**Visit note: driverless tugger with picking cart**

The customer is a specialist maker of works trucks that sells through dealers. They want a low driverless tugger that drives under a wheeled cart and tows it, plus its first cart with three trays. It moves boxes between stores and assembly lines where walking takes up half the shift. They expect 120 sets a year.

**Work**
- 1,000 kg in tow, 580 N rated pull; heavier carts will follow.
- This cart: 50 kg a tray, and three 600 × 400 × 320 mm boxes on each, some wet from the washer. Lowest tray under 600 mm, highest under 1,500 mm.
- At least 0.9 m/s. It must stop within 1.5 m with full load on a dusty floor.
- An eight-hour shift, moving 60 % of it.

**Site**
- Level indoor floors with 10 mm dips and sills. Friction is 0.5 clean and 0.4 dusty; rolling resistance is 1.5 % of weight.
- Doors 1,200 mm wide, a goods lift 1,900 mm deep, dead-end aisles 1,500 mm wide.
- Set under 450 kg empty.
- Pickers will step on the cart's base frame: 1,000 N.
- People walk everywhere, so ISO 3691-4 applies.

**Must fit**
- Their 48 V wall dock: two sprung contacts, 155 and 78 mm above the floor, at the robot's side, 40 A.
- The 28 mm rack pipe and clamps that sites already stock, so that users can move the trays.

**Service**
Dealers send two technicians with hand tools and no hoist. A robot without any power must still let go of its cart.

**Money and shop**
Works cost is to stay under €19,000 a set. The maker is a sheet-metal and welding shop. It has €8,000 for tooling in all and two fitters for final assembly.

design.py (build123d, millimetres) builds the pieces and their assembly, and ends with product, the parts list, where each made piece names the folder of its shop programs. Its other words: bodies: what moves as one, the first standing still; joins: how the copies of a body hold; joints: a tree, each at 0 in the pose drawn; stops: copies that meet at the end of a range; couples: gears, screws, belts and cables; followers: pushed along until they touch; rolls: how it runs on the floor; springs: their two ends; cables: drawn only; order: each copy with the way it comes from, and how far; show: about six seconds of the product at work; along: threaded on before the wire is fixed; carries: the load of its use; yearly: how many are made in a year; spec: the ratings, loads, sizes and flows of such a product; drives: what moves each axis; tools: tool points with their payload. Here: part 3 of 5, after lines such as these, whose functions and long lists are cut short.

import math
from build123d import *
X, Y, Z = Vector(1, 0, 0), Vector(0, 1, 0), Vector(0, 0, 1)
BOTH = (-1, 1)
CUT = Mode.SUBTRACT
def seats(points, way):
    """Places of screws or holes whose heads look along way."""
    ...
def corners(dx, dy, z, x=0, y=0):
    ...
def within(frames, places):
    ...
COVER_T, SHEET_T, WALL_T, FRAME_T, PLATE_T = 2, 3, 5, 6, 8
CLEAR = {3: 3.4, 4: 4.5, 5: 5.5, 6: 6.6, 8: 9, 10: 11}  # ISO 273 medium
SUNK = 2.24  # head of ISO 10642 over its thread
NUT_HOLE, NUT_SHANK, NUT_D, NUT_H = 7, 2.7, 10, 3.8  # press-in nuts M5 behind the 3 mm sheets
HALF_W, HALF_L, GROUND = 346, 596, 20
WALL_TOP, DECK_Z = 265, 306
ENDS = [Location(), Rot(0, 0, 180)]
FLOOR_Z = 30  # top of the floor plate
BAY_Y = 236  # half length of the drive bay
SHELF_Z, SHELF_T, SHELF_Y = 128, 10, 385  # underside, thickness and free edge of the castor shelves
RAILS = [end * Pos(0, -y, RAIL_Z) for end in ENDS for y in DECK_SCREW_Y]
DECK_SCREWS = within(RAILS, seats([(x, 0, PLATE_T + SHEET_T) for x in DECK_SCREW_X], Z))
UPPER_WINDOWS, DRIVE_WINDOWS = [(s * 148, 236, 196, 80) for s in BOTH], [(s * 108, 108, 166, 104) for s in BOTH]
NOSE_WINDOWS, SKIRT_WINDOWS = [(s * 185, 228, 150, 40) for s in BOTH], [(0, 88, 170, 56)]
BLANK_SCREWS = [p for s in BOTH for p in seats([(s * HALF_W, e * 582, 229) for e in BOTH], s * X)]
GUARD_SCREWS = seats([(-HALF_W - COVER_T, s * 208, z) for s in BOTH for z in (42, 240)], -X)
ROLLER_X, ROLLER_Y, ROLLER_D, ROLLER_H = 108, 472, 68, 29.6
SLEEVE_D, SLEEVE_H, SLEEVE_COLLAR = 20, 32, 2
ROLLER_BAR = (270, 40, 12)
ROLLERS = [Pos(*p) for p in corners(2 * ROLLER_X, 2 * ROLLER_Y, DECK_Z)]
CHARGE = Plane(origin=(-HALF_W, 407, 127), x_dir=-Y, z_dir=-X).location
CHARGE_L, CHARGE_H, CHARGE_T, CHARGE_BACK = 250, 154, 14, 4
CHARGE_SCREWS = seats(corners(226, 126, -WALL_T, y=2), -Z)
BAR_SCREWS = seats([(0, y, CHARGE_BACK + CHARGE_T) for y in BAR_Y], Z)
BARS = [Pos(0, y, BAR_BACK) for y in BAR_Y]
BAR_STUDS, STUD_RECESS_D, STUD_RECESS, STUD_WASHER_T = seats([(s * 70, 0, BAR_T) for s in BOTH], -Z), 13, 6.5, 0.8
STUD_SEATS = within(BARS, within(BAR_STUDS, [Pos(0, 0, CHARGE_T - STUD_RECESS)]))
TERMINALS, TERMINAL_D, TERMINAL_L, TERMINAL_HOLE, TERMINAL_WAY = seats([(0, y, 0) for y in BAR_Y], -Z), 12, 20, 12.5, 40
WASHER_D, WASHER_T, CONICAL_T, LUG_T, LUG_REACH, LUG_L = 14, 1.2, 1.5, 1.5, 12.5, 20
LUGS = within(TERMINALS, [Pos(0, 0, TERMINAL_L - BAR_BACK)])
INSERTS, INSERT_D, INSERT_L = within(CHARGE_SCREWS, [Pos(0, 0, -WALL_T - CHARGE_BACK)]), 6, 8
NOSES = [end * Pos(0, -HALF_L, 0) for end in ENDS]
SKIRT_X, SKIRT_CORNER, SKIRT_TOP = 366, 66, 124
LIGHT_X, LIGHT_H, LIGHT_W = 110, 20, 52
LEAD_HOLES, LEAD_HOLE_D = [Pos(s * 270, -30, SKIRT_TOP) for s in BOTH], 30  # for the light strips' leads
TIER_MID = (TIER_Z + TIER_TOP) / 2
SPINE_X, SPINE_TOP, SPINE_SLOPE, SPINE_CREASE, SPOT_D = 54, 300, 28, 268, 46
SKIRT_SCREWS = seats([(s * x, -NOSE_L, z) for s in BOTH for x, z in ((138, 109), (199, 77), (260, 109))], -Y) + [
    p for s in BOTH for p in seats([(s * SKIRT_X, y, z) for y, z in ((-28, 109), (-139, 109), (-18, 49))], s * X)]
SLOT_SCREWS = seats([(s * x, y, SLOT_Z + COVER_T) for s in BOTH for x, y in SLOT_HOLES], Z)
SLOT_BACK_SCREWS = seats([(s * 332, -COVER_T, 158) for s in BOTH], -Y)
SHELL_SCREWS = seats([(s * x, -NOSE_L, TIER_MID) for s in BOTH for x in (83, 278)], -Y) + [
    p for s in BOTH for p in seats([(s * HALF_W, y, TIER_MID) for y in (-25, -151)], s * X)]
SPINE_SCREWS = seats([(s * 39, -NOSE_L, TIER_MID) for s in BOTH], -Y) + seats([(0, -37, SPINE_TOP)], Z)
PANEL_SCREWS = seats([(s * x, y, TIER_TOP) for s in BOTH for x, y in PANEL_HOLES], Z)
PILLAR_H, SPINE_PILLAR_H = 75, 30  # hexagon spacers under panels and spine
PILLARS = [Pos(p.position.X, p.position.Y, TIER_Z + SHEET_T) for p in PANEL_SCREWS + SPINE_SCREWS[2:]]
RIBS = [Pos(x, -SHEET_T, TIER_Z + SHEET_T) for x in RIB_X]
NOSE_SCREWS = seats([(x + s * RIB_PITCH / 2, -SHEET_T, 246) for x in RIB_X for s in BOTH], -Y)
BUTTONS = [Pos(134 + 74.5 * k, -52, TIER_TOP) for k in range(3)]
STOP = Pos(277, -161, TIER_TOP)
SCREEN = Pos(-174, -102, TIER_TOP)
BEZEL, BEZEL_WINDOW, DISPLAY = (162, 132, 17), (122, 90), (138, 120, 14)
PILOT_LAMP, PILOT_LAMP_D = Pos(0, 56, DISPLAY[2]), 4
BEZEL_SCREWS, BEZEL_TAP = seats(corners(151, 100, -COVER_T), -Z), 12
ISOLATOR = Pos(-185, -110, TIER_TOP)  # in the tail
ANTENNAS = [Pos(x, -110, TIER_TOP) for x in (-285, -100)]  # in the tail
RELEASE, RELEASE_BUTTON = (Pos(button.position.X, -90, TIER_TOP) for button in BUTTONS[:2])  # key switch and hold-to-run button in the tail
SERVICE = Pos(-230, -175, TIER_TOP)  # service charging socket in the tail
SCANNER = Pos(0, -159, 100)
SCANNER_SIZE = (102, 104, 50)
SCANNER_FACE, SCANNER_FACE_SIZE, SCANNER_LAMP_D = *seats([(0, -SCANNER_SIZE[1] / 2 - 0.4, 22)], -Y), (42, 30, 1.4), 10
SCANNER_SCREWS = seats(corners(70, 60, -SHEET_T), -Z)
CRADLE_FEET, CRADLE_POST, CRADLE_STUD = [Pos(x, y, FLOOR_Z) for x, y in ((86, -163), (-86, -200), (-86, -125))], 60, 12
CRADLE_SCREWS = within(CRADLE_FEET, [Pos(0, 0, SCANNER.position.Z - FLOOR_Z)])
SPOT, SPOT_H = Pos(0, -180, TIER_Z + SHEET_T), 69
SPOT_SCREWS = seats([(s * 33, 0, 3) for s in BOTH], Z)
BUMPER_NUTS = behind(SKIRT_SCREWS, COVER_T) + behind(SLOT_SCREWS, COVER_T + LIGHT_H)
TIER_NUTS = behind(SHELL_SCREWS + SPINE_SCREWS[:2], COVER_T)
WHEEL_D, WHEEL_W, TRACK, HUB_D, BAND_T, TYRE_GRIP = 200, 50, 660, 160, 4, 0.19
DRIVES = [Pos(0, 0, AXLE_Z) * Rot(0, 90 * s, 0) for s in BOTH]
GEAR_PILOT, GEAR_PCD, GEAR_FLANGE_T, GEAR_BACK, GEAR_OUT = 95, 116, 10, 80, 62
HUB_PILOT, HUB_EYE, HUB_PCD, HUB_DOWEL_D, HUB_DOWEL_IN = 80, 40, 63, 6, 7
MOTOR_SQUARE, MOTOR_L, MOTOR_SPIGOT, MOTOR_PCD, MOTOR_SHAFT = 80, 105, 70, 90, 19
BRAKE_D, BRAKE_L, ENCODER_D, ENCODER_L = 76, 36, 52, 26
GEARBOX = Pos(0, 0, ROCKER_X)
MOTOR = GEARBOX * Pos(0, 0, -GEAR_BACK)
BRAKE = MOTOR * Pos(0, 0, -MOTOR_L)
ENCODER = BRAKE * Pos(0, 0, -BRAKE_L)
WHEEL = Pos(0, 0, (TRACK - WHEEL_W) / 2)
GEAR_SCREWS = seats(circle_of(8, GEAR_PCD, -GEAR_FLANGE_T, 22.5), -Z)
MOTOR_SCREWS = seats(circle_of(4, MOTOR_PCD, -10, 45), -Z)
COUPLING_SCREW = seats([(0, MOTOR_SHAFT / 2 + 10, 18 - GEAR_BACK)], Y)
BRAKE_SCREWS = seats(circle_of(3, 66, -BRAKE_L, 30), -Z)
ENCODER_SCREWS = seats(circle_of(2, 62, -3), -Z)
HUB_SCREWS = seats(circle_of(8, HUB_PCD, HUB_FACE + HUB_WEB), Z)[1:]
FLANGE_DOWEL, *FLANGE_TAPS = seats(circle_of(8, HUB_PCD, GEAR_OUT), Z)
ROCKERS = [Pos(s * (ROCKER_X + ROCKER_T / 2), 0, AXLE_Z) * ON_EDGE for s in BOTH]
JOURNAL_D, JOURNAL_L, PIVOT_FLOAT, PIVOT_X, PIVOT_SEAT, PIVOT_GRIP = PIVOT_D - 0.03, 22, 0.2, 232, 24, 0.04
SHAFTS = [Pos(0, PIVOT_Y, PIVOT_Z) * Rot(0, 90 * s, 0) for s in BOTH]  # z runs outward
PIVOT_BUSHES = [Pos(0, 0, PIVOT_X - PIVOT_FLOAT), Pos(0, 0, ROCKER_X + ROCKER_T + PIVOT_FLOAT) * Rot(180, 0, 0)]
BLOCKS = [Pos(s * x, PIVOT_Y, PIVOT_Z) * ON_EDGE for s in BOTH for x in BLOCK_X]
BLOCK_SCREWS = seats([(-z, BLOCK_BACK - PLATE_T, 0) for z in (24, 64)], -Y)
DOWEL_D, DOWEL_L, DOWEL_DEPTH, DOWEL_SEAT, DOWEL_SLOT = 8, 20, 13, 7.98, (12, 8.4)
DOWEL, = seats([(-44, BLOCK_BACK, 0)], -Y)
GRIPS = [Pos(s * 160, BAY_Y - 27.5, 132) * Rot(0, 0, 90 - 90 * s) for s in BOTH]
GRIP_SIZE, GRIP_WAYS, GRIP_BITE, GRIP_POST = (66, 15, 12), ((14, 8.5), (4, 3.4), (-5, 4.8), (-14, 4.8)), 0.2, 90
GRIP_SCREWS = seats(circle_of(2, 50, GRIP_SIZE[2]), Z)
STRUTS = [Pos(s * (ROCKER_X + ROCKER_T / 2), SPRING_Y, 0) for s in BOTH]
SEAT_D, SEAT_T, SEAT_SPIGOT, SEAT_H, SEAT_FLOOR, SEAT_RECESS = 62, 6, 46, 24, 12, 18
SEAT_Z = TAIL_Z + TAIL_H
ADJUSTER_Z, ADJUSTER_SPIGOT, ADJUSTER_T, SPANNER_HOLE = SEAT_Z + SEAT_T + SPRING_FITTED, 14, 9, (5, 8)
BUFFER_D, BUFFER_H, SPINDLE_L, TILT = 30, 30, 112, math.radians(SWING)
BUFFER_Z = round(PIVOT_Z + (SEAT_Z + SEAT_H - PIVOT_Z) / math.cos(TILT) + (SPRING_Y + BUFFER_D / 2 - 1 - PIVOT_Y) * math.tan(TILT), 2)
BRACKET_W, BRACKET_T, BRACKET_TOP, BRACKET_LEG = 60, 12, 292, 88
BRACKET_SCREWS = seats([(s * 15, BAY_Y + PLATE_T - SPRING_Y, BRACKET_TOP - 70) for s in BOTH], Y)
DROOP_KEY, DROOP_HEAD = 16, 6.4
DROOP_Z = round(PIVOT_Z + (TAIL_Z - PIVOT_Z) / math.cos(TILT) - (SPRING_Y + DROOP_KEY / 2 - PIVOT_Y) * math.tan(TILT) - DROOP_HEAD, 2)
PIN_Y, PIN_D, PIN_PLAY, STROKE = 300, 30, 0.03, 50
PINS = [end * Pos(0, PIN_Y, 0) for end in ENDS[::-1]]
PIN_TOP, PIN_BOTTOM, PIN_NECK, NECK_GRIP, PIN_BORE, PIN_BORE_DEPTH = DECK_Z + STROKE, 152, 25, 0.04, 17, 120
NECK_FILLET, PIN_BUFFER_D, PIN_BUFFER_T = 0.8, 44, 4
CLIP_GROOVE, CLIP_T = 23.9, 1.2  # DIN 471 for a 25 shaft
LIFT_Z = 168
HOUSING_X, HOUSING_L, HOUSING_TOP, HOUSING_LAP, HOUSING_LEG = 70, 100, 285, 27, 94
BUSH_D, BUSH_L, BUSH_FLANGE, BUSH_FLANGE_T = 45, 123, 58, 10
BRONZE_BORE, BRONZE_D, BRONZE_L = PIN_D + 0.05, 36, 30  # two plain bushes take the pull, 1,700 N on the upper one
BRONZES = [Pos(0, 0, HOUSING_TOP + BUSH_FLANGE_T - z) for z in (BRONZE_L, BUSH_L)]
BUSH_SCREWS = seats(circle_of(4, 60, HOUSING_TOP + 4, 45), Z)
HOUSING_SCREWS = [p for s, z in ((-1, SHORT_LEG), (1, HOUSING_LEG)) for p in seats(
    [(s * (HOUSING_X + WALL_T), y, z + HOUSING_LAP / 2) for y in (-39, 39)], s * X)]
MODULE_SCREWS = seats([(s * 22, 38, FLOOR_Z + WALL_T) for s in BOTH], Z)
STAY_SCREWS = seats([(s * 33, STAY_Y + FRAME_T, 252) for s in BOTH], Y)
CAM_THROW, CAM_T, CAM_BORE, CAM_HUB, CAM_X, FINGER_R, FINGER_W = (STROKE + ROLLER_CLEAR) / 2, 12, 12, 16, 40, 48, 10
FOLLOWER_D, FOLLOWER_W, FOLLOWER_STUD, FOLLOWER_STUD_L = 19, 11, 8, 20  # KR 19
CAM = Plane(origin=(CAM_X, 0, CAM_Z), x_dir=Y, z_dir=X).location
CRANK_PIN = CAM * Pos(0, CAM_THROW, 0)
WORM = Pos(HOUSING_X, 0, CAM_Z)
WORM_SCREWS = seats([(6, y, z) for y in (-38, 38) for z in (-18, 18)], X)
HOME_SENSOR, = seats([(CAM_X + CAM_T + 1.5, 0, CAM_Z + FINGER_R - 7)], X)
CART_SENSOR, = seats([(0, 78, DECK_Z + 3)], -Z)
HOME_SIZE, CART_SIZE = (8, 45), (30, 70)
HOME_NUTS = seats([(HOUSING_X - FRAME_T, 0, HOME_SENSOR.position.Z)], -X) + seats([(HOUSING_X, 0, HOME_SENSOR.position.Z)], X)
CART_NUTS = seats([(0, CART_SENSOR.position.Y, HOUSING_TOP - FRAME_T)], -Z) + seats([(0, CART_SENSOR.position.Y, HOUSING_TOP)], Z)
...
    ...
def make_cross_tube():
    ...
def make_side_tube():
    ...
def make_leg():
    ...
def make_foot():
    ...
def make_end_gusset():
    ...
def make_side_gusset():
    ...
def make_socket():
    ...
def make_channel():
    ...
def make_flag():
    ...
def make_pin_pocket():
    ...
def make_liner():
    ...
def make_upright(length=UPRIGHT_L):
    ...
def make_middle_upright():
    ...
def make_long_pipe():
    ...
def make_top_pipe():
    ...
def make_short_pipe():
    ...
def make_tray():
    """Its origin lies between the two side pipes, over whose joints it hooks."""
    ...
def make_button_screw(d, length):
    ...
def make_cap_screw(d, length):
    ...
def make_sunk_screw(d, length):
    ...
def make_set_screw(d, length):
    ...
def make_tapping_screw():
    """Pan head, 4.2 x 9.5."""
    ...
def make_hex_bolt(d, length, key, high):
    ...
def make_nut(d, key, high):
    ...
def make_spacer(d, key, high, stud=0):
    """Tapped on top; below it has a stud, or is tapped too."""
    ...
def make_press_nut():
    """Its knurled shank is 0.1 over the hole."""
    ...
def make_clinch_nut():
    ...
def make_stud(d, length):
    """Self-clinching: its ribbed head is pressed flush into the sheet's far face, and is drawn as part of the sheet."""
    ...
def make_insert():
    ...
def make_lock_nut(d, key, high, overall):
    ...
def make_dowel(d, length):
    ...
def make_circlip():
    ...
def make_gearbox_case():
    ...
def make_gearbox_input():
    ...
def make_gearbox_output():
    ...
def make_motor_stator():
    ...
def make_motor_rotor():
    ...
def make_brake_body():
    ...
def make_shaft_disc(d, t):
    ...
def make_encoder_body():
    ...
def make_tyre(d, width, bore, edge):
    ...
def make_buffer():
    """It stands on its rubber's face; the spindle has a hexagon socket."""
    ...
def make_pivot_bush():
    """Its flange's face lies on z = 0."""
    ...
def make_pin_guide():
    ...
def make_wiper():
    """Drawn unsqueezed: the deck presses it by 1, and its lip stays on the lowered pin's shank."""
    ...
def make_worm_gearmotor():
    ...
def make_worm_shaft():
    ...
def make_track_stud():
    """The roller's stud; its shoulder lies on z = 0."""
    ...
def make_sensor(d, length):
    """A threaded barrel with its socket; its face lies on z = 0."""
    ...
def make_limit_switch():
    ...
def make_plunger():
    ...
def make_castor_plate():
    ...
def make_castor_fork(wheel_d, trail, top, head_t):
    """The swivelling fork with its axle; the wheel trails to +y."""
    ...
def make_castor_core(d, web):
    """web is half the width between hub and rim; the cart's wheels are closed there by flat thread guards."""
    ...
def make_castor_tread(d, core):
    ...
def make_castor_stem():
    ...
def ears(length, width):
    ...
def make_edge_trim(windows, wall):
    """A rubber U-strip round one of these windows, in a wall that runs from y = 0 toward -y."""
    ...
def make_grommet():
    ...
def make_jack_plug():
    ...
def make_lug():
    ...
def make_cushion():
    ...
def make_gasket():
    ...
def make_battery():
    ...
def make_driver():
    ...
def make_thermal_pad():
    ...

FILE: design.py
def make_converter():
    with BuildPart() as converter:
        extrude(ears(194, 98), amount=EAR_T)
        block(span(82), span(49), (0, 50))
        with Locations((-20, 0, 50)), GridLocations(1, 9, 1, 10):
            Box(124, 5, 24, mode=CUT)
        sockets(CONVERTER_PORTS, (12, 12, 10))
        holes(CONVERTER_SCREWS, CLEAR[4], EAR_T)
    return converter.part


def make_sounder():
    with BuildPart() as sounder:
        extrude(ears(18, 84), amount=EAR_T)
        boss([Location()], 56, 34)
        boss([Pos(0, 0, 28)], 30, 6, CUT)
        sockets([SOUNDER_PORT], (9, 8))
        holes(SOUNDER_SCREWS, CLEAR[4], EAR_T)
    return sounder.part


def make_rescue_battery():
    with BuildPart() as battery:
        extrude(ears(30, 116), amount=EAR_T)
        block(span(35), span(46), (0, 48))
        sockets([RESCUE_PORT], (12, 12, 8))
        holes(RESCUE_SCREWS, CLEAR[4], EAR_T)
    return battery.part


def make_computer():
    with BuildPart() as computer:
        extrude(ears(196, 120), amount=EAR_T)
        block(span(84), span(60), (0, 60))
        with Locations((0, 0, 60)), GridLocations(9, 1, 18, 1):
            Box(5, 120, 24, mode=CUT)
        sockets(COMPUTER_PORTS, (15, 15, 6))
        holes(COMPUTER_SCREWS, CLEAR[4], EAR_T)
    return computer.part


def make_din_rail():
    """IEC 60715 top-hat rail, 35 x 7.5."""
    with BuildPart() as rail:
        extrude(side(0) * bent([(-17.5, 6.5), (-13.5, 6.5), (-13.5, 0), (13.5, 0), (13.5, 6.5), (17.5, 6.5)], 1, 0.8), amount=90, both=True)
        holes(DIN_SCREWS, CLEAR[4], 2)
    return rail.part


def make_din_module(width, ports):
    """A case that clips on the top-hat rail, with its sockets on top."""
    with BuildPart() as module:
        block(span(width / 2), span(50), (3, 92))
        block(span(width / 2), span(17), (0, 7.5), CUT)
        block(span(width / 2), span(17.5), (6.5, 7.5), CUT)
        sockets(ports, (12, 14, 8))
    return module.part


def make_fan():
    with BuildPart() as fan:
        with BuildSketch(side(0) * Pos(0, FAN_Z)):
            RectangleRounded(80, 80, 5)
            Circle(38, mode=CUT)
        extrude(amount=FAN_T)
        with BuildSketch(side(2) * Pos(0, FAN_Z)):
            Circle(16)
            with PolarLocations(25, 7):
                Rectangle(22, 9, rotation=20)
        extrude(amount=21)
        with BuildSketch(side(23) * Pos(0, FAN_Z)):  # finger guard
            for r in (32, 24):
                Circle(r)
                Circle(r - 2, mode=CUT)
            Circle(16)
            with PolarLocations(20, 4, 45):
                Rectangle(40, 3)
        extrude(amount=2)
        with BuildSketch(side(FAN_T) * Pos(0, FAN_Z)):  # filter cassette, its mat left undrawn
            RectangleRounded(FILTER_W, FILTER_W, 5)
            Circle(38, mode=CUT)
        extrude(amount=FILTER_T)
        sockets([FAN_PORT], (8, 6, 4))
        with Locations(*FAN_SCREWS):
            CounterSinkHole(FAN_HOLE / 2, SUNK * 4 / 2, counter_sink_angle=90)
    return fan.part


def make_contactor():
    with BuildPart() as contactor:
        extrude(ears(20, 84), amount=EAR_T)
        boss([Location()], 56, 58)
        sockets(CONTACTOR_STUDS, STUD)
        sockets([COIL_PORT, MIRROR_PORT], (9, 8))
        holes(CONTACTOR_SCREWS, CLEAR[4], EAR_T)
    return contactor.part


def make_holder(studs, body):
    """Fuse holder, diode module or minus bar: an insulating base with a row of stud terminals."""
    with BuildPart() as holder:
        extrude(ears(122, 32), amount=EAR_T)
        block(span(48), span(16), (0, 22))
        block(span(body[0] / 2), span(body[1] / 2), (22, 22 + body[2]))
        sockets(studs, STUD)
        holes(HOLDER_SCREWS, CLEAR[4], EAR_T)
    return holder.part


def make_relay():
    with BuildPart() as relay:
        extrude(ears(54, 14), amount=EAR_T)
        block(span(16), span(15), (0, 36))
        sockets(RELAY_PORTS, (9, 9, 8))
        holes(RELAY_SCREWS, CLEAR[4], EAR_T)
    return relay.part


def make_resistor():
    with BuildPart() as resistor:
        extrude(ears(52, 32), amount=EAR_T)
        block(span(25), span(7), (0, 16))
        sockets(RESISTOR_PORTS, (4, 8))
        holes(RESISTOR_SCREWS, CLEAR[4], EAR_T)
    return resistor.part


def make_radio():
    with BuildPart() as radio:
        extrude(ears(70, 138), amount=EAR_T)
        block(span(35), span(55), (0, 36))
        sockets(RADIO_PORTS[:2], (8, 10))
        sockets(RADIO_PORTS[2:], (16, 14, 10))
        holes(RADIO_SCREWS, CLEAR[4], EAR_T)
    return radio.part


def scanner_plan(z):
    w, d, _ = SCANNER_SIZE
    with BuildSketch(level(z)) as plan:
        Polygon(*mirrored([(26, -d / 2), (44, 7 - d / 2), (w / 2, 32 - d / 2), (w / 2, d / 2)]), align=None)
        fillet(plan.vertices(), 8)
    return plan.sketch


def scanner_face():
    with BuildSketch(front(SCANNER_FACE.position.Y)) as face:
        with Locations((0, SCANNER_FACE.position.Z)):
            RectangleRounded(*SCANNER_FACE_SIZE[:2], 2)
    return face.sketch


def make_scanner_body():
    with BuildPart() as body:
        extrude(scanner_plan(0), amount=SCANNER_SIZE[2], dir=Z)
        extrude(scanner_face(), amount=SCANNER_FACE_SIZE[2], dir=Y, mode=CUT)
        sockets(SCANNER_PORTS, (15, 14))
        holes(SCANNER_SCREWS, 5, SHEET_T + 10)
    return body.part


def make_scanner_hood():
    h = SCANNER_SIZE[2]
    with BuildPart() as hood:
        extrude(scanner_plan(h), amount=2, dir=Z)
        revolve(half_section([(0, h), (45, h), (45, h + 3), (37, h + 5), (43, h + 28), (43, h + 32), (0, h + 32)]), Axis.Z)
    return hood.part


def make_scanner_display():
    with BuildPart() as display:
        extrude(scanner_face(), amount=SCANNER_FACE_SIZE[2], dir=Y)
        holes([SCANNER_FACE], SCANNER_LAMP_D, 0.8)
        holes(seats([SCANNER_FACE.position + Vector(x, 0, z) for x, z, _ in corners(27, 21, 0)], -Y), 3, 0.6)  # four status lamps
    return display.part


def make_scanner_lamp():
    with BuildPart() as lamp:
        boss([Pos(0, 0, -0.8)], SCANNER_LAMP_D, 1.6)
        fillet(lamp.edges().group_by(Axis.Z)[-1], 0.7)
    return lamp.part

def make_spot_body():
    with BuildPart() as lamp:
        extrude(ears(80, 24), amount=EAR_T)
        block(span(10), span(8), (0, SPOT_H - 15))
        boss(seats([(0, 32, SPOT_H)], -Y), SPOT_D, 56)
        boss(seats([(0, -24, SPOT_H)], Y), 36, 4, CUT)
        sockets([SPOT_PORT], (10, 8))
        holes(SPOT_SCREWS, CLEAR[3], EAR_T)
    return lamp.part


def make_spot_lens():
    with BuildPart() as lens:
        with BuildSketch(Plane.XZ):
            with BuildLine():
                Polyline((0, 14), (0, 0), (18, 0), (18, 4))
                RadiusArc((18, 4), (0, 14), -22)
            make_face()
        revolve(axis=Axis.Z)
    return lens.part


def make_led_tape():
    with BuildPart() as tape:
        extrude(light_band(LIGHT_W, LIGHT_W + 2.5), amount=5, both=True)
    return tape.part


def make_display():
    with BuildPart() as display:
        with BuildSketch():
            RectangleRounded(*DISPLAY[:2], 6)
        extrude(amount=DISPLAY[2])
        sockets(DISPLAY_PORTS, (16, 12, 8))
        boss([PILOT_LAMP], PILOT_LAMP_D, BEZEL[2] - DISPLAY[2] + 0.5)
    return display.part


def make_button():
    with BuildPart() as button:
        revolve(half_section([(0, -30), (9, -30), (9, -18), (11, -18), (11, 0), (15.5, 0), (15.5, 1.5), (14, 3), (12, 3), (12, 1), (0, 1)]), Axis.Z)
    return button.part


def make_button_cap():
    with BuildPart() as cap:
        revolve(half_section([(0, 1), (12, 1), (12, 3), (10, 3.6), (0, 3.6)]), Axis.Z)
    return cap.part


def make_stop_body():
    with BuildPart() as body:
        revolve(half_section([(0, -34), (10, -34), (10, -18), (11, -18), (11, 0), (22, 0), (22, 9), (26, 9), (23.5, 29), (20, 29), (20, 24), (0, 24)]), Axis.Z)
        holes(seats([(0, -25, 16)], -Y), 3, 4)  # drains the collar
    return body.part


def make_stop_ring():
    with BuildPart() as ring:
        revolve(half_section([(22, 0), (32, 0), (32, 6), (29, 9), (22, 9)]), Axis.Z)
    return ring.part


def make_stop_head():
    with BuildPart() as head:
        revolve(half_section([(0, 24), (10, 24), (10, 31), (18, 31), (18, 41), (0, 41)]), Axis.Z)
        fillet(head.edges().group_by(Axis.Z)[-1], 3)
    return head.part


def make_panel_unit(d, high):
    """A 22 mm body with a round front."""
    with BuildPart() as unit:
        revolve(half_section([(0, -34), (10, -34), (10, -18), (11, -18), (11, 0), (d / 2, 0), (d / 2, high - 1.5), (d / 2 - 1.5, high), (0, high)]), Axis.Z)
    return unit.part


def make_key_switch():
    """Its key is out: it stays with the service staff."""
    with BuildPart() as switch:
        add(make_panel_unit(30, 14))
        holes([Pos(0, 0, 14)], 14, 1)
        block(span(4), span(1), (2, 14), CUT)
    return switch.part


def make_release_button():
    """The cap lies sunk in a guard ring."""
    with BuildPart() as button:
        add(make_panel_unit(30, 12))
        holes([Pos(0, 0, 12)], 24, 5)
        boss([Pos(0, 0, 7)], 22, 3)
    return button.part


def make_service_socket():
    with BuildPart() as socket:
        add(make_panel_unit(32, 12))
        block(span(12), span(2), (12, 16))  # grip on its cap
    return socket.part


def make_isolator():
    with BuildPart() as switch:
        revolve(half_section([(0, -28), (24, -28), (24, -20), (26, -20), (26, 0), (33, 0), (33, 6), (22, 10), (0, 10)]), Axis.Z)
        block(span(19), (-15, 8), (-50, -28))
        sockets(ISOLATOR_PORTS, (14, 9))
        block(span(24), span(6), (8, 26))
    return switch.part


def make_antenna():
    with BuildPart() as antenna:
        revolve(half_section([(0, -14), (6, -14), (6, 0), (23, 0), (21, 15), (0, 15)]), Axis.Z)
        fillet(antenna.edges().group_by(Axis.Z)[-1], 5)
    return antenna.part


# ================================================================ Bought rack parts

def make_joint(arms):
    """A screw in each arm draws the shells together across their seam, round 28 pipe."""
    with BuildPart() as joint:
        Cylinder(JOINT_D / 2, JOINT_D)
        boss(within(arms, seats([(0, 0, 0)], X)), JOINT_SLEEVE, JOINT_L)
        boss(within(arms, seats([(PIPE_STOP, 0, 0)], X)), PIPE_D, JOINT_L, CUT)
        Hole(PIPE_D / 2)
        with Locations(*arms):
            Box(JOINT_L - 2, 1.5, JOINT_D, align=(Align.MIN, Align.CENTER, Align.CENTER), mode=CUT)  # the shells meet at the sleeve's lip
        boss(within(arms, JOINT_SCREW), 11, 8, CUT)
        holes(within(arms, JOINT_SCREW), 6, 28)
        holes(within(arms, JOINT_SCREW), CLEAR[6], 11)
        with Locations(*within(arms, seats([(JOINT_BEAD, 0, 0)], X))):
            Torus(JOINT_SLEEVE / 2 + 2 - JOINT_DENT, 2, mode=CUT)
        if len(arms) == 1:
            with Locations((-JOINT_D / 2, 0, 0)):
                Cylinder(JOINT_DIMPLE / 2, 2 * JOINT_DENT, rotation=(0, 90, 0), mode=CUT)
    return joint.part


def make_pipe_cap():
    rib = PIPE_D / 2 - PIPE_WALL + 0.35
    core = rib - 1.2
    ribs = [point for z in (-12, -8, -4) for point in ((core, z), (rib, z + 1.5), (rib, z + 2.5), (core, z + 2.5))]
    with BuildPart() as cap:
        revolve(half_section([(core - 2, -12), *ribs, (core, 0), (PIPE_D / 2, 0), (PIPE_D / 2, 1), (PIPE_D / 2 - 1, 2), (0, 2), (0, 0), (core - 2, 0)]), Axis.Z)
    return cap.part


# ================================================================ Assembly

def copies(piece, *layers):
    """The piece at each place of the last layer, within each frame of the layers before it."""
    places = [Location()]
    for layer in layers:
        places = within(places, layer if isinstance(layer, list) else [layer])
    return [place * piece for place in places]


def lifted(z):
    return Pos(0, 0, z)


def edge_trims(windows, wall, y, ends=ENDS):
    return copies(make_edge_trim(windows, wall), ends, [Pos(x, y, z) for x, z, _, _ in windows])


def axle(wheel_d, trail):
    return Pos(0, trail, wheel_d / 2) * Rot(0, 90, 0)


FLIPS = [Rot(0, 180, 0), Location()]  # a flat piece of the right side serves the left turned over
UNDER_PANEL = lifted(-COVER_T) * Rot(180, 0, 0)
END_GUSSETS = [laid((x - s * TUBE / 2, y, FRAME_Z), -s * X, s * Y) for x, y, _ in corners(CART_W, CART_L + 18, 0) for s in [math.copysign(1, x)]]
SIDE_GUSSETS = [laid((x, y - s * TUBE / 2, FRAME_Z), -s * Y, -s * X) for x, y, _ in corners(CART_W + 10, CART_L, 0) for s in [math.copysign(1, y)]]
LONG_PIPES = seats([(x, PIPE_STOP - CART_L / 2, z) for x, z in TRAY_PIPES + [(CART_W / 2, z) for z in GUARD_LEVELS]], Y)
SHORT_PIPES = seats([(x + PIPE_STOP, s * CART_L / 2, z) for z in GUARD_LEVELS[:2] for x in (0, -CART_W / 2) for s in BOTH], X)
TOP_PIPES = seats([(PIPE_STOP - CART_W / 2, s * CART_L / 2, GUARD_LEVELS[-1]) for s in BOTH], X)
JOINT_SCREWS = within(TEES + within(ELBOWS, ELBOW_ARMS) + within(CROSSES, CROSS_ARMS), JOINT_SCREW)

if __name__ == "__main__":
    assembly = Compound(children=[
        Location() * make_floor_plate(),  # Floor plate-1
        Location() * make_left_wall(),  # Left wall-1
        Location() * make_right_wall(),  # Right wall-1
        *copies(make_end_wall(), ENDS),  # End wall
        *copies(make_bulkhead(), ENDS),  # Bulkhead
        Location() * make_front_shelf(),  # Front shelf-1
        Location() * make_rear_shelf(),  # Rear shelf-1
        *copies(make_wheelhouse(), ENDS[::-1], lifted((FLOOR_Z + SHELF_Z) / 2), FLIPS),  # Wheelhouse
        *copies(make_deck_rail(), RAILS),  # Deck rail
        *copies(make_bumper_box(), NOSES),  # Bumper box
        *copies(make_press_nut(), NOSES, BUMPER_NUTS),  # Bumper nut
        *copies(make_button_screw(5, 6), BLANK_SCREWS),  # Blanking screw
        *edge_trims(UPPER_WINDOWS, PLATE_T, -BAY_Y),  # Bulkhead grommet
        *edge_trims(DRIVE_WINDOWS, PLATE_T, -BAY_Y, ENDS[1:]),  # Drive grommet
        *edge_trims(SKIRT_WINDOWS, FRAME_T, FRAME_T - HALF_L),  # Skirt grommet
        *edge_trims(NOSE_WINDOWS, FRAME_T + SHEET_T, FRAME_T - HALF_L),  # Nose grommet
        *copies(make_grommet(), NOSES, LEAD_HOLES),  # Round grommet
        Location() * make_deck(),  # Deck-1
        *copies(make_button_screw(8, 12), DECK_SCREWS),  # Deck screw
        *copies(make_jack_plug(), PINS, JACK_PLUG),  # Jack plug
        *copies(make_roller_bar(), ENDS, Pos(0, -ROLLER_Y, DECK_Z - SHEET_T - ROLLER_BAR[2])),  # Roller bar
        *copies(make_roller_sleeve(), ROLLERS),  # Roller sleeve
        *copies(make_roller(), ROLLERS, lifted(SLEEVE_COLLAR)),  # Guide roller
        *copies(make_tube(30, 9.75, 2.5), ROLLERS, lifted(SLEEVE_H)),  # Roller washer
        *copies(make_button_screw(10, 50), ROLLERS, lifted(SLEEVE_H + 2.5)),  # Roller screw
        *copies(make_wheel_cover(), ENDS),  # Wheel cover
        *copies(make_button_screw(5, 8), ENDS, GUARD_SCREWS),  # Cover screw
        CHARGE * make_insulator(),  # Insulating plate-1
        CHARGE * lifted(CHARGE_BACK) * make_charging_block(),  # Charging block-1
        *copies(make_charging_bar(), CHARGE, BARS),  # Charging bar
        *copies(make_stud(4, 12), CHARGE, BARS, BAR_STUDS),  # Bar stud
        *copies(make_tube(9, 2.35, STUD_WASHER_T), CHARGE, STUD_SEATS),  # Bar washer
        *copies(make_nut(4, 7, 3.2), CHARGE, STUD_SEATS, lifted(STUD_WASHER_T)),  # Bar nut
        *copies(make_sunk_screw(6, 40), CHARGE, BAR_SCREWS),  # Terminal screw
        *copies(make_tube(TERMINAL_D, 2.8, TERMINAL_L), CHARGE, LUGS, lifted(-TERMINAL_L)),  # Terminal sleeve
        *copies(make_lug(), CHARGE, LUGS),  # Terminal lug
        *copies(make_tube(WASHER_D, 3.8, WASHER_T), CHARGE, LUGS, lifted(LUG_T)),  # Terminal washer
        *copies(make_tube(WASHER_D, 3.8, CONICAL_T), CHARGE, LUGS, lifted(LUG_T + WASHER_T)),  # Conical washer
        *copies(make_lock_nut(6, 10, 5.2, 7), CHARGE, LUGS, lifted(LUG_T + WASHER_T + CONICAL_T)),  # Lug nut
        *copies(make_insert(), CHARGE, INSERTS),  # Block insert
        *copies(make_cap_screw(5, 16), CHARGE, CHARGE_SCREWS),  # Charging block screw

        *copies(make_skirt(), NOSES),  # Skirt
        *copies(make_button_screw(5, 8), NOSES, SKIRT_SCREWS),  # Skirt screw
        *copies(make_diffuser(), NOSES, lifted(SKIRT_TOP + LIGHT_H / 2), FLIPS),  # Light strip
        *copies(make_led_tape(), NOSES, lifted(SKIRT_TOP + LIGHT_H / 2), FLIPS),  # LED tape
        *copies(make_left_slot_plate(), NOSES),  # Left slot plate
        *copies(make_right_slot_plate(), NOSES),  # Right slot plate
        *copies(make_button_screw(5, 30), NOSES, SLOT_SCREWS),  # Slot plate screw
        *copies(make_button_screw(5, 8), NOSES, SLOT_BACK_SCREWS),  # Slot back screw
        *copies(make_scanner_cradle(), NOSES),  # Scanner cradle
        *copies(make_spacer(6, 10, CRADLE_POST, CRADLE_STUD), NOSES, CRADLE_SCREWS, lifted(-SHEET_T - CRADLE_POST)),  # Cradle spacer
        *copies(make_nut(6, 10, 3), NOSES, CRADLE_FEET),  # Cradle nut
        *copies(make_button_screw(6, 10), NOSES, CRADLE_SCREWS),  # Cradle screw
        *copies(make_scanner_body(), NOSES, SCANNER),  # Scanner
        *copies(make_scanner_hood(), NOSES, SCANNER),  # Scanner hood
        *copies(make_scanner_display(), NOSES, SCANNER),  # Scanner display
        *copies(make_scanner_lamp(), NOSES, SCANNER, SCANNER_FACE),  # Scanner lamp
        *copies(make_cap_screw(5, 10), NOSES, SCANNER, SCANNER_SCREWS),  # Scanner screw
        *copies(make_nose_tray(), NOSES),  # Nose tray
        *copies(make_nose_rib(), NOSES, RIBS),  # Nose rib
        *copies(make_press_nut(), NOSES, TIER_NUTS),  # Nose tray nut
        *copies(make_stud(5, 12), NOSES, PILLARS, lifted(-SHEET_T)),  # Spacer stud
        *copies(make_cap_screw(6, 10), NOSES, NOSE_SCREWS),  # Nose tray screw
        *copies(make_spacer(5, 8, PILLAR_H), NOSES, PILLARS),  # Panel spacer
        *copies(make_spacer(5, 8, SPINE_PILLAR_H, 6), NOSES, PILLARS[-1], lifted(PILLAR_H)),  # Spine spacer
        *copies(make_spot_body(), NOSES, SPOT),  # Spotlight
        *copies(make_spot_lens(), NOSES, SPOT, seats([(0, -20, SPOT_H)], -Y)),  # Spotlight lens
        *copies(make_cap_screw(3, 6), NOSES, SPOT, SPOT_SCREWS),  # Spotlight screw
        *copies(make_nose_shell(), NOSES, lifted(TIER_MID), FLIPS),  # Nose shell
        *copies(make_button_screw(5, 8), NOSES, SHELL_SCREWS),  # Shell screw
        *copies(make_spine(), NOSES),  # Spine
        *copies(make_button_screw(5, 8), NOSES, SPINE_SCREWS),  # Spine screw
        NOSES[0] * make_screen_panel(),  # Screen panel-1
        NOSES[0] * make_button_panel(),  # Button panel-1
        NOSES[1] * make_isolator_panel(),  # Isolator panel-1
        NOSES[1] * make_stop_panel(),  # Stop panel-1
        *copies(make_button_screw(5, 8), NOSES, PANEL_SCREWS),  # Panel screw
        NOSES[0] * SCREEN * make_bezel(),  # Screen bezel-1
        NOSES[0] * SCREEN * make_display(),  # Touch screen-1
        NOSES[0] * SCREEN * make_gasket(),  # Screen gasket-1
        *copies(make_cap_screw(4, 10), NOSES[0], SCREEN, BEZEL_SCREWS),  # Bezel screw
        *copies(make_button(), NOSES[0], BUTTONS),  # Push button
        NOSES[0] * BUTTONS[0] * make_button_cap(),  # Blue lens-1
        NOSES[0] * BUTTONS[1] * make_button_cap(),  # Green lens-1
        NOSES[0] * BUTTONS[2] * make_button_cap(),  # Red lens-1
        *copies(make_stop_body(), NOSES, STOP),  # Stop button
        *copies(make_stop_ring(), NOSES, STOP),  # Stop button ring
        *copies(make_stop_head(), NOSES, STOP),  # Stop button head
        NOSES[1] * RELEASE * make_key_switch(),  # Release switch-1
        NOSES[1] * RELEASE_BUTTON * make_release_button(),  # Release button-1
        NOSES[1] * SERVICE * make_service_socket(),  # Service socket-1
        *copies(make_nut(22, 26, 4), within(NOSES[:1], BUTTONS) + within(NOSES, [STOP]) + within(NOSES[1:], [RELEASE, SERVICE, RELEASE_BUTTON]), UNDER_PANEL),  # Control nut
        NOSES[1] * ISOLATOR * make_isolator(),  # Battery isolator-1
        NOSES[1] * ISOLATOR * UNDER_PANEL * make_nut(52, 60, 7),  # Isolator nut-1
        *copies(make_antenna(), NOSES[1], ANTENNAS),  # Antenna
        *copies(make_nut(12, 17, 4), NOSES[1], ANTENNAS, UNDER_PANEL),  # Antenna nut

        *copies(make_rocker(), ROCKERS),  # Rocker
        *copies(make_pivot_shaft(), SHAFTS, lifted(PIVOT_X - JOURNAL_L)),  # Pivot shaft
        *copies(make_pivot_bush(), SHAFTS, PIVOT_BUSHES),  # Pivot bush
        *copies(make_pivot_block(), BLOCKS),  # Pivot block
        *copies(make_cap_screw(10, 25), BLOCKS, BLOCK_SCREWS),  # Pivot block screw
        *copies(make_dowel(DOWEL_D, DOWEL_L), BLOCKS[::2], DOWEL, lifted(-DOWEL_DEPTH)),  # Dowel
        *copies(make_gearbox_case(), DRIVES, GEARBOX),  # Gearbox case
        *copies(make_gearbox_input(), DRIVES, GEARBOX),  # Gearbox input
        *copies(make_gearbox_output(), DRIVES, GEARBOX),  # Gearbox output
        *copies(make_cap_screw(8, 25), DRIVES, GEARBOX, GEAR_SCREWS),  # Gearbox screw
        *copies(make_motor_stator(), DRIVES, MOTOR),  # Motor stator
        *copies(make_motor_rotor(), DRIVES, MOTOR),  # Motor rotor
        *copies(make_cap_screw(6, 20), DRIVES, MOTOR, MOTOR_SCREWS),  # Motor screw
        *copies(make_set_screw(6, 10), DRIVES, GEARBOX, COUPLING_SCREW),  # Coupling screw
        *copies(make_brake_body(), DRIVES, BRAKE),  # Brake
        *copies(make_shaft_disc(54, 8), DRIVES, BRAKE, lifted(-13)),  # Brake disc
        *copies(make_cap_screw(4, 45), DRIVES, BRAKE, BRAKE_SCREWS),  # Brake screw
        *copies(make_encoder_body(), DRIVES, ENCODER),  # Encoder
        *copies(make_shaft_disc(36, 6), DRIVES, ENCODER, lifted(-14)),  # Encoder disc
        *copies(make_cap_screw(3, 10), DRIVES, ENCODER, ENCODER_SCREWS),  # Encoder screw
        *copies(make_wheel_hub(), DRIVES, WHEEL),  # Wheel hub
        *copies(make_tube(HUB_D + 2 * BAND_T, BAND_T, WHEEL_W), DRIVES, WHEEL),  # Tyre band
        *copies(make_tyre(WHEEL_D, WHEEL_W, HUB_D + 2 * BAND_T, 5), DRIVES, WHEEL),  # Tyre
        *copies(make_cap_screw(6, 25), DRIVES, WHEEL, HUB_SCREWS),  # Hub screw
        *copies(make_dowel(HUB_DOWEL_D, 2 * HUB_DOWEL_IN), DRIVES, GEARBOX, FLANGE_DOWEL, lifted(-HUB_DOWEL_IN)),  # Hub dowel
        *copies(make_spring_seat(), STRUTS, lifted(SEAT_Z)),  # Spring seat
        *copies(make_cap_screw(10, 30), STRUTS, lifted(SEAT_Z + SEAT_FLOOR)),  # Seat screw
        *copies(make_wheel_spring(), STRUTS, lifted(SEAT_Z + SEAT_T)),  # Wheel spring
        *copies(make_spring_adjuster(), STRUTS, lifted(ADJUSTER_Z - ADJUSTER_SPIGOT)),  # Spring adjuster
        *copies(make_buffer(), STRUTS, lifted(BUFFER_Z)),  # Bump stop
        *copies(make_nut(12, 18, 6), STRUTS, [lifted(ADJUSTER_Z + ADJUSTER_T), lifted(BRACKET_TOP)]),  # Adjuster nut
        *copies(make_spring_bracket(), STRUTS),  # Spring bracket
        *copies(make_cap_screw(10, 20), STRUTS, BRACKET_SCREWS),  # Bracket screw
        *copies(make_hex_bolt(10, 25, DROOP_KEY, DROOP_HEAD), STRUTS, lifted(DROOP_Z)),  # Droop bolt
        *copies(make_nut(10, 16, 8.4), STRUTS, lifted(FLOOR_Z)),  # Droop nut
        *copies(make_spacer(6, 10, GRIP_POST, FRAME_T), GRIPS, GRIP_SCREWS, lifted(-2 * GRIP_SIZE[2] - GRIP_POST)),  # Cable clamp spacer
        *copies(make_cable_clamp(), GRIPS, [Rot(180, 0, 0), Location()]),  # Cable clamp
        *copies(make_cap_screw(6, 30), GRIPS, GRIP_SCREWS),  # Cable clamp screw

        *copies(make_upper_housing(), PINS),  # Upper pin housing
        *copies(make_lower_housing(), PINS),  # Lower pin housing
        *copies(make_cap_screw(6, 12), PINS, HOUSING_SCREWS),  # Housing screw
        *copies(make_cap_screw(6, 12), PINS, MODULE_SCREWS),  # Module screw
        *copies(make_cap_screw(8, 14), PINS, STAY_SCREWS),  # Stay screw
        *copies(make_pin_guide(), PINS),  # Pin guide
        *copies(make_tube(BRONZE_D, (BRONZE_D - BRONZE_BORE) / 2, BRONZE_L), PINS, BRONZES),  # Guide bush
        *copies(make_cap_screw(6, 10), PINS, BUSH_SCREWS),  # Bush screw
        *copies(make_wiper(), PINS, lifted(HOUSING_TOP + BUSH_FLANGE_T)),  # Wiper ring
        *copies(make_tow_pin(), PINS, lifted(PIN_BOTTOM)),  # Tow pin
        *copies(make_lift_plate(), PINS, lifted(LIFT_Z - PLATE_T)),  # Lift plate
        *copies(make_tube(PIN_BUFFER_D, (PIN_BUFFER_D - PIN_D) / 2 + 0.4, PIN_BUFFER_T), PINS, lifted(LIFT_Z)),  # Pin buffer
        *copies(make_circlip(), PINS, lifted(LIFT_Z - PLATE_T - CLIP_T)),  # Circlip
        *copies(make_guide_rod(), PINS, lifted(FLOOR_Z + WALL_T)),  # Guide rod
        *copies(make_sunk_screw(5, 16), PINS, seats([(0, 0, FLOOR_Z)], -Z)),  # Rod screw
        *copies(make_pin_spring(), PINS, lifted(FLOOR_Z + WALL_T)),  # Pin spring
        *copies(make_cam(), PINS, CAM),  # Cam
        *copies(make_set_screw(6, 10), PINS, CAM, seats([(15, 0, CAM_T / 2)], X)),  # Cam set screw
        *copies(make_track_stud(), PINS, CRANK_PIN),  # Track roller stud
        *copies(make_tube(FOLLOWER_D, FOLLOWER_D / 2 - 5.03, FOLLOWER_W), PINS, CRANK_PIN, lifted(-FOLLOWER_W - 0.6)),  # Track roller
        *copies(make_nut(FOLLOWER_STUD, 13, 6.8), PINS, CRANK_PIN, lifted(CAM_T)),  # Track roller nut
        *copies(make_sensor(*HOME_SIZE), PINS, HOME_SENSOR),  # Home sensor
        *copies(make_nut(8, 13, 4), PINS, HOME_NUTS),  # Home sensor nut
        *copies(make_sensor(*CART_SIZE), PINS, CART_SENSOR),  # Cart sensor
        *copies(make_nut(30, 36, 5), PINS, CART_NUTS),  # Cart sensor nut
        *copies(make_worm_gearmotor(), PINS, WORM),  # Pin gearmotor
        *copies(make_worm_shaft(), PINS, WORM),  # Gearmotor shaft
        *copies(make_cap_screw(5, 12), PINS, WORM, WORM_SCREWS),  # Gearmotor screw
        *copies(make_limit_switch(), PINS, SWITCHES),  # Limit switch
        *copies(make_plunger(), PINS, PLUNGERS),  # Switch plunger
        *copies(make_cap_screw(3, 14), PINS, SWITCHES, SWITCH_SCREWS),  # Switch screw
        *copies(make_jack_bracket(), PINS),  # Jack bracket
        *copies(make_cap_screw(6, 12), PINS, JACK_SCREWS),  # Jack bracket screw
        *copies(make_hex_bolt(8, JACK_L, 13, 5.3), PINS, JACK),  # Jack screw
        *copies(make_lock_nut(8, 13, 6.8, 9.2), PINS, seats([(JACK_X, JACK_Y, JACK_TOP - FRAME_T)], -Z)),  # Jack nut

        *copies(make_castor_plate(), CASTORS),  # Castor plate
        *copies(make_castor_fork(CASTOR_D, CASTOR_TRAIL, 114, 10), CASTORS),  # Castor fork
        *copies(make_castor_core(80, 10), CASTORS, axle(CASTOR_D, CASTOR_TRAIL)),  # Castor core
        *copies(make_castor_tread(CASTOR_D, 80), CASTORS, axle(CASTOR_D, CASTOR_TRAIL)),  # Castor tread
        *copies(make_cap_screw(8, 14), CASTORS, CASTOR_SCREWS),  # Castor screw

        *copies(make_battery_post(), POSTS),  # Battery post
        Location() * make_battery_tray(),  # Battery tray-1

        *copies(make_press_nut(), CLAMP_NUTS),  # Battery tray nut
        *copies(make_button_screw(8, 16), POSTS, POST_SCREWS),  # Post screw
        lifted(BATTERY_Z) * make_battery(),  # Battery-1
        *copies(make_battery_clamp(), ENDS),  # Battery clamp
        *copies(make_cushion(), ENDS),  # Battery cushion
        *copies(make_cap_screw(5, 10), ENDS, CLAMP_SCREWS),  # Clamp screw
        *copies(make_thermal_pad(), DRIVERS),  # Thermal pad
        *copies(make_driver(), DRIVERS),  # Servo driver
        CONVERTER * make_converter(),  # Converter-1
        SOUNDER * make_sounder(),  # Sounder-1
        RESCUE * make_rescue_battery(),  # Rescue battery-1
        COMPUTER * make_computer(),  # Navigation computer-1
        DIN_RAIL * make_din_rail(),  # Mounting rail-1
        SAFETY * make_din_module(112, SAFETY_PORTS),  # Safety controller-1
        NETWORK * make_din_module(46, NETWORK_PORTS),  # Ethernet switch-1
        *copies(make_fan_bracket(), FANS),  # Fan bracket
        *copies(make_fan(), FANS),  # Fan
        *copies(make_clinch_nut(), FANS, FAN_NUTS),  # Fan nut
        *copies(make_sunk_screw(4, 40), FANS, FAN_SCREWS),  # Fan screw
        *copies(make_contactor(), CONTACTORS),  # Contactor
        FUSE * make_holder(FUSE_STUDS, (56, 20, 12)),  # Main fuse-1
        BRANCH_FUSE * make_holder(FUSE_STUDS, (30, 12, 8)),  # Converter fuse-1
        MINUS_BAR * make_holder(MINUS_STUDS, (96, 22, 5)),  # Minus bar-1
        DIODES * make_holder(DIODE_STUDS, (92, 26, 4)),  # Charging diode-1
        RELAY * make_relay(),  # Precharge relay-1
        DOCK_RELAY * make_relay(),  # Voltage relay-1
        RESISTOR * make_resistor(),  # Precharge resistor-1
        RADIO * make_radio(),  # Wireless client-1
        *copies(make_cap_screw(4, 10), FLOOR_M4 + FRONT_M4 + REAR_M4),  # Equipment screw
        BOARD * make_board(),  # Distribution board-1
        *copies(make_spacer(3, 5.5, BOARD_LIFT, 6), BOARD, seats(BOARD_HOLES, Z), lifted(-BOARD_LIFT)),  # Board spacer
        *copies(make_cap_screw(3, 6), BOARD, seats(BOARD_HOLES, Z), lifted(BOARD_SIZE[2])),  # Board screw

        *copies(make_cross_tube(), ENDS, Pos(0, -CART_L / 2, FRAME_Z + TUBE / 2)),  # Cross tube
        *copies(make_side_tube(), ENDS, Rot(0, 0, -90), Pos(0, -CART_W / 2, FRAME_Z + TUBE / 2)),  # Side tube
        *copies(make_leg(), LEGS, lifted(FOOT_Z + FOOT_H)),  # Cart leg
        *copies(make_foot(), LEGS, lifted(FOOT_Z)),  # Cart foot
        *copies(make_end_gusset(), END_GUSSETS),  # End gusset
        *copies(make_side_gusset(), SIDE_GUSSETS),  # Side gusset
        *copies(make_socket(), CORNER_POSTS + MIDDLE_POSTS),  # Pipe socket
        Location() * make_channel(),  # Channel-1
        *copies(make_flag(), FLAGS),  # Coupling flag
        *copies(make_pin_pocket(), POCKETS),  # Pin pocket
        *copies(make_liner(), POCKETS),  # Pocket liner
        *copies(make_castor_stem(), LEGS),  # Cart castor stem
        *copies(make_castor_fork(CART_WHEEL_D, CART_TRAIL, 89, 12), SWIVELS),  # Cart castor fork
        *copies(make_castor_core(58, 15), SWIVELS, axle(CART_WHEEL_D, CART_TRAIL)),  # Cart castor core
        *copies(make_castor_tread(CART_WHEEL_D, 58), SWIVELS, axle(CART_WHEEL_D, CART_TRAIL)),  # Cart castor tread
        *copies(make_upright(), CORNER_POSTS),  # Corner upright
        *copies(make_middle_upright(), MIDDLE_POSTS),  # Middle upright
        *copies(make_tapping_screw(), CORNER_POSTS + MIDDLE_POSTS, SOCKET_SCREW),  # Socket screw
        *copies(make_pipe_cap(), CORNER_POSTS, lifted(UPRIGHT_L)),  # Pipe cap
        *copies(make_long_pipe(), LONG_PIPES),  # Long pipe
        *copies(make_short_pipe(), SHORT_PIPES),  # Short pipe
        *copies(make_top_pipe(), TOP_PIPES),  # Top pipe
        *copies(make_joint([Location()]), TEES),  # Tee joint
        *copies(make_joint(ELBOW_ARMS), ELBOWS),  # Corner joint
        *copies(make_joint(CROSS_ARMS), CROSSES),  # Cross joint
        *copies(make_button_screw(6, 25), JOINT_SCREWS),  # Joint screw
        *copies(make_tray(), [lifted(z) for z in TRAY_LEVELS]),  # Tray
    ])


# ================================================================ Pieces

ORANGE, BLACK, GREY, YELLOW = "#f4581c paint", "#1b1c20 paint", "#383a40 paint", "#f6c913 paint"
WHITE, ZINC, DARK, STEEL = "#ededf2 paint", "zinc steel", "#202124 plastic", "mild steel S235"


def made(finish, names, material=STEEL):
    return {name: {"folder": name.lower().replace(" ", "_"), "material": material, "finish": finish} for name in names}


def bought(what, finish, grams, threads=(), material=None):
    piece = {"bought": what, "finish": finish, "grams": grams}
    return piece | ({"threads": list(threads)} if threads else {}) | ({"material": material} if material else {})


def standard(what, *names):
    """Button heads show on the outside and are stainless; the other fasteners are plated."""
    return {name: {"bought": what, "finish": "stainless steel" if what.startswith("ISO7380") else ZINC} for name in names}


def threads(places, d, start, end, male=False, pitch=None):
    """Threads under the given places, from start to end below each."""
    pitch = pitch or {3: 0.5, 4: 0.7, 5: 0.8, 6: 1, 8: 1.25, 10: 1.5, 12: 1.75}[d]
    return [{"male": male, "d": d, "pitch": pitch, "from": list((p * lifted(-start)).position), "to": list((p * lifted(-end)).position)} for p in places]


def spacer(d, high, grams, male=True, stud=6):
    ends = threads([Location()], d, 0, stud if male else -12, male) + threads([lifted(high)], d, 0, min(high - 3, 12))
    return bought(f"hexagon spacer M{d}x{high}, {'male' if male else 'female'}-female", ZINC, grams, ends, "steel")


def clamp_joint(kind, arms, grams):
    return bought(f"rack pipe clamp, {kind}, for 28 mm pipe", "#141416 paint", grams, threads(within(arms, JOINT_SCREW), 6, 12, 26), "steel")


ORIGIN = [Location()]
GEARBOX_NAME = "planetary wheel gearbox 30:1, 90 frame, 160 Nm, taper roller output with lip seal"
MOTOR_NAME = "brushless servo motor 48 V 750 W, 3000 rpm, 2.39 Nm, 80 frame"
BRAKE_NAME, ENCODER_NAME = "spring-applied brake 24 V 11 W, 4 Nm", "safety encoder SIL 2, 5 V, absolute with sine and cosine, two outputs, hollow shaft"
GUIDE_NAME, FOLLOWER_NAME = "flanged guide unit 30x45x123 with two self-lubricating bronze bushes", "stud track roller KR 19, sealed"
WORM_NAME, SCANNER_NAME = "DC motor 24 V 30 W with self-locking worm gear 100:1, 3.8 Nm", "safety laser scanner 24 V 4 W, 275 degrees"
CASTOR_NAME, CART_CASTOR_NAME = "swivel plate castor 100 mm, 150 kg", "swivel stem castor 75 mm M12, 180 kg"
BUTTON_NAME, STOP_NAME = "illuminated push button 22 mm 24 V", "emergency stop button 22 mm 24 V, three break contacts, with collar"
TYRE_NAME = "press-on antistatic polyurethane tyre 200x50x160, 93 Shore A, on a steel band"
SPOT_NAME, SWITCH_NAME = "blue LED spotlight 24 V 5 W", "sealed limit switch 24 V with pin plunger, 6 mm travel"

pieces = {
    **made(ORANGE, ["Floor plate", "Left wall", "Right wall", "End wall", "Bulkhead", "Front shelf", "Rear shelf", "Deck rail", "Bumper box",
                    "Wheelhouse", "Deck", "Roller bar", "Skirt", "Nose shell", "Spine"]),
    **made(BLACK, ["Left slot plate", "Right slot plate", "Scanner cradle", "Nose tray", "Nose rib", "Screen panel", "Button panel", "Isolator panel",
                   "Stop panel"]),
    **made(GREY, ["Wheel cover"]),
    **made(ZINC, ["Pivot block", "Spring bracket", "Upper pin housing", "Lower pin housing", "Battery tray", "Battery clamp", "Fan bracket"]),
    **made(ZINC, ["Rocker"], "structural steel S355"),
    **made(ZINC, ["Roller sleeve", "Spring seat", "Spring adjuster", "Guide rod", "Battery post"], "free-cutting steel 11SMnPb30"),
    **made(ZINC, ["Pivot shaft"], "steel C45"),
    **made("blackened steel", ["Lift plate", "Cam", "Pocket liner"], "steel C45"),
    **made("chrome", ["Tow pin"], "steel C45"),
    **made("#55585e paint", ["Wheel hub"], "cast iron"),
    **made("blackened steel", ["Wheel spring", "Pin spring"], "spring steel"),
    **made("#141416 plastic", ["Guide roller"], "acetal (POM)"),
    **made("#0f6b45 plastic", ["Charging block"], "acetal (POM)"),
    **made("#141416 plastic", ["Insulating plate"], "acetal (POM)"),
    **made("aluminium", ["Cable clamp"], "aluminium 6061-T6"),
    **made("copper", ["Charging bar"], "copper"),
    **made("#7dffb4 plastic", ["Light strip"], "acrylic"),
    **made("#9a9aa4 paint", ["Screen bezel"], "aluminium 6061-T6"),
    **made("#1c6b35 plastic", ["Distribution board"], "FR4"),
    **made(YELLOW, ["Cross tube", "Side tube", "Cart leg", "Cart foot", "End gusset", "Side gusset", "Pipe socket", "Channel", "Coupling flag"]),
    **made(YELLOW, ["Pin pocket"], "structural steel S355"),
    **made(WHITE, ["Corner upright", "Middle upright", "Long pipe", "Short pipe", "Top pipe"]),
    **made("stainless steel", ["Tray"], "stainless steel 304"),
    **made(ZINC, ["Jack bracket"]),

    # The bar nuts and screws from M5 up get medium threadlocker, but for the terminals, the jack screws and those through the acrylic.
    **standard("ISO7380 M5x6", "Blanking screw"),
    **standard("ISO7380 M5x8", "Cover screw", "Skirt screw", "Shell screw", "Spine screw", "Panel screw", "Slot back screw"),
    **standard("ISO7380 M6x10", "Cradle screw"),
    **standard("TAPPING 4.2x9.5", "Socket screw"),
    **standard("ISO7380 M5x30", "Slot plate screw"),
    "Joint screw": {"bought": "ISO7380 M6x25", "finish": "blackened steel"},
    **standard("ISO7380 M8x12", "Deck screw"),
    **standard("ISO7380 M8x16", "Post screw"),
    **standard("ISO7380 M10x50", "Roller screw"),
    **standard("ISO4762 M3x6", "Board screw", "Spotlight screw"),
    **standard("ISO4762 M3x10", "Encoder screw"),
    **standard("ISO4762 M3x14", "Switch screw"),
    **standard("ISO4762 M4x10", "Bezel screw", "Equipment screw"),
    **standard("ISO4762 M4x45", "Brake screw"),
    **standard("ISO4762 M5x10", "Scanner screw", "Clamp screw"),
    **standard("ISO4762 M5x12", "Gearmotor screw"),
    **standard("ISO4762 M5x16", "Charging block screw"),
    **standard("ISO4762 M6x10", "Bush screw", "Nose tray screw"),
    **standard("ISO4762 M6x12", "Housing screw", "Module screw", "Jack bracket screw"),
    **standard("ISO4762 M6x20", "Motor screw"),
    **standard("ISO4762 M6x25", "Hub screw"),
    **standard("ISO4762 M6x30", "Cable clamp screw"),
    **standard("ISO4762 M8x14", "Stay screw", "Castor screw"),
    **standard("ISO4762 M8x25", "Gearbox screw"),
    **standard("ISO4762 M10x20", "Bracket screw"),
    **standard("ISO4762 M10x25", "Pivot block screw"),
    **standard("ISO4762 M10x30", "Seat screw"),
    **standard("ISO10642 M4x40", "Fan screw"),
    **standard("ISO10642 M5x16", "Rod screw"),
    **standard("ISO10642 M6x40", "Terminal screw"),
    **standard("ISO4026 M6x10", "Cam set screw", "Coupling screw"),
    **standard("ISO4017 M10x25", "Droop bolt"),
    **standard("ISO4017 M8x120", "Jack screw"),
    **standard("ISO7040 M6", "Lug nut"),
    **standard("ISO7040 M8", "Jack nut"),
    **standard("CLINCH M4", "Fan nut"),
    **standard("STUD M5x12", "Spacer stud"),
    "Bar stud": {"bought": "STUD M4x12", "finish": "copper"},
    **standard("ISO7089 M4", "Bar washer"),
    **standard("ISO4032 M4", "Bar nut"),
    "Block insert": {"bought": "INSERT M5x8", "finish": "brass"},
    **standard("ISO4032 M10", "Droop nut"),
    **standard("ISO4035 M12", "Adjuster nut"),
    **standard("ISO2338 8x20", "Dowel"),
    **standard("ISO2338 6x14", "Hub dowel"),
    **standard("ISO4035 M6", "Cradle nut"),
    **standard("ISO4032 M8", "Track roller nut"),
    **standard("ISO4035 M8x1", "Home sensor nut"),
    "Cart sensor nut": bought("sensor nut M30x1.5", "nickel", 12, threads(ORIGIN, 30, 0, -5, pitch=1.5), "brass"),
    "Pivot bush": bought("flanged plain bush 20x23x21.5, steel-backed bronze with PTFE", "bronze", 20, material="bronze"),
    **{name: bought("press-in nut M5 with knurled shank, for a 7 mm hole", ZINC, 2.2, threads(ORIGIN, 5, NUT_SHANK, -NUT_H), "steel")
       for name in ("Bumper nut", "Nose tray nut", "Battery tray nut")},
    "Terminal sleeve": bought("brass spacer 12x6.4x20", "brass", 14, material="brass"),
    "Terminal washer": bought("washer 6.4x14x1.2", ZINC, 1.1, material="steel"),
    "Conical washer": bought("conical spring washer DIN 6796 M6", "blackened steel", 1.4, material="spring steel"),  # drawn pressed flat
    "Terminal lug": bought("cable lug 10 mm2 M6, angled", "copper", 8, material="copper"),
    "Battery cushion": bought("self-adhesive EPDM foam strip 20x3", "black rubber", 2, material="foam"),
    "Screen gasket": bought("self-adhesive EPDM foam strip 6x1.5", "black rubber", 1, material="foam"),
    "Pin buffer": bought("rubber washer NBR 29x44x4", "black rubber", 4, material="rubber NBR"),
    "Roller washer": bought("washer ISO 7093 M10", ZINC, 12, material="steel"),
    **{f"{place} grommet": bought(f"grommet of EPDM edge strip for a window {windows[0][2]} x {windows[0][3]}", "black rubber", 25, material="rubber EPDM")
       for place, windows in (("Bulkhead", UPPER_WINDOWS), ("Drive", DRIVE_WINDOWS), ("Skirt", SKIRT_WINDOWS), ("Nose", NOSE_WINDOWS))},
    "Round grommet": bought("open grommet for a 30 mm hole", "black rubber", 3, material="rubber EPDM"),
    "Jack plug": bought("blind grommet for a 22 mm hole", "black rubber", 2, material="rubber EPDM"),
    "Circlip": bought("circlip DIN 471 25x1.2", "blackened steel", 2, material="spring steel"),
    "Panel spacer": spacer(5, PILLAR_H, 29, male=False),
    "Cable clamp spacer": spacer(6, GRIP_POST, 60),
    "Cradle spacer": spacer(6, CRADLE_POST, 40, stud=CRADLE_STUD),
    "Spine spacer": spacer(5, SPINE_PILLAR_H, 12),
    "Board spacer": spacer(3, BOARD_LIFT, 2),
    "Control nut": bought("panel nut M22x1", ZINC, 6, threads(ORIGIN, 22, 0, -4, pitch=1), "steel"),
    "Isolator nut": bought("panel nut M52x2", DARK, 8, threads(ORIGIN, 52, 0, -7, pitch=2)),
    "Antenna nut": bought("panel nut M12x1", ZINC, 4, threads(ORIGIN, 12, 0, -4, pitch=1), "steel"),

    "Gearbox case": bought(GEARBOX_NAME, "#8d9096 paint", 3000, threads(within([lifted(-GEAR_BACK)], MOTOR_SCREWS), 6, 10, 26), "steel"),
    "Gearbox input": bought(GEARBOX_NAME, "steel", 330, threads(COUPLING_SCREW, 6, 0, 10), "steel"),
    "Gearbox output": bought(GEARBOX_NAME, "steel", 3200, threads(FLANGE_TAPS, 6, 0, 16), "steel"),
    "Motor stator": bought(MOTOR_NAME, "#26272b paint", 2100, threads(within([lifted(-MOTOR_L)], BRAKE_SCREWS), 4, BRAKE_L, BRAKE_L + 12), "aluminium"),
    "Motor rotor": bought(MOTOR_NAME, "steel", 900, material="steel"),
    "Brake": bought(BRAKE_NAME, ZINC, 800, threads(within([lifted(-BRAKE_L)], ENCODER_SCREWS), 3, 3, 12), "steel"),
    "Brake disc": bought(BRAKE_NAME, "steel", 90, material="steel"),
    "Encoder": bought(ENCODER_NAME, DARK, 110),
    "Encoder disc": bought(ENCODER_NAME, "aluminium", 15, material="aluminium"),
    "Tyre": bought(TYRE_NAME, "#8a3a22 plastic", 550, material="TPU"),
    "Tyre band": bought(TYRE_NAME, "steel", 810, material="steel"),
    "Bump stop": bought("rubber buffer 30x30 on a steel spindle M12x112", "black rubber", 120, threads([lifted(BUFFER_H)], 12, 0, -SPINDLE_L, male=True)),
    "Pin guide": bought(GUIDE_NAME, "steel", 780, material="steel"),
    "Guide bush": bought(GUIDE_NAME, "bronze", 75, material="bronze"),
    "Track roller": bought(FOLLOWER_NAME, "steel", 17, material="steel"),
    "Track roller stud": bought(FOLLOWER_NAME, "steel", 15, threads(ORIGIN, FOLLOWER_STUD, 2 - CAM_T, -FOLLOWER_STUD_L, male=True), "steel"),
    "Home sensor": bought("inductive sensor M8, 24 V, 3 mm range", "nickel", 12, threads(ORIGIN, 8, 0, 10 - HOME_SIZE[1], male=True, pitch=1), "brass"),
    "Cart sensor": bought("inductive sensor M30, 24 V, 22 mm range", "nickel", 130, threads(ORIGIN, 30, 0, 10 - CART_SIZE[1], male=True, pitch=1.5), "brass"),
    "Wiper ring": bought("wiper ring NBR 30x46x10", "black rubber", 10, material="rubber NBR"),
    "Pin gearmotor": bought(WORM_NAME, "#6f7278 paint", 1150, material="aluminium"),
    "Gearmotor shaft": bought(WORM_NAME, "steel", 50, material="steel"),
    "Limit switch": bought(SWITCH_NAME, DARK, 12),
    "Switch plunger": bought(SWITCH_NAME, "#c0281e plastic", 0.2),
    "Castor plate": bought(CASTOR_NAME, ZINC, 550, material="steel"),
    "Castor fork": bought(CASTOR_NAME, ZINC, 500, material="steel"),
    "Castor core": bought(CASTOR_NAME, "#9b9da2 paint", 700, material="cast iron"),
    "Castor tread": bought(CASTOR_NAME, "#8a3a22 plastic", 110),

    "Battery": bought("LiFePO4 battery pack 48 V 80 Ah with protection board (BMS) and thermistors", "#2c4f86 paint", 42000),
    "Rescue battery": bought("backup battery 24 V 2.5 Ah, 10 A, with charger, protection board (BMS) and thermistor", "#2c4f86 plastic", 520),
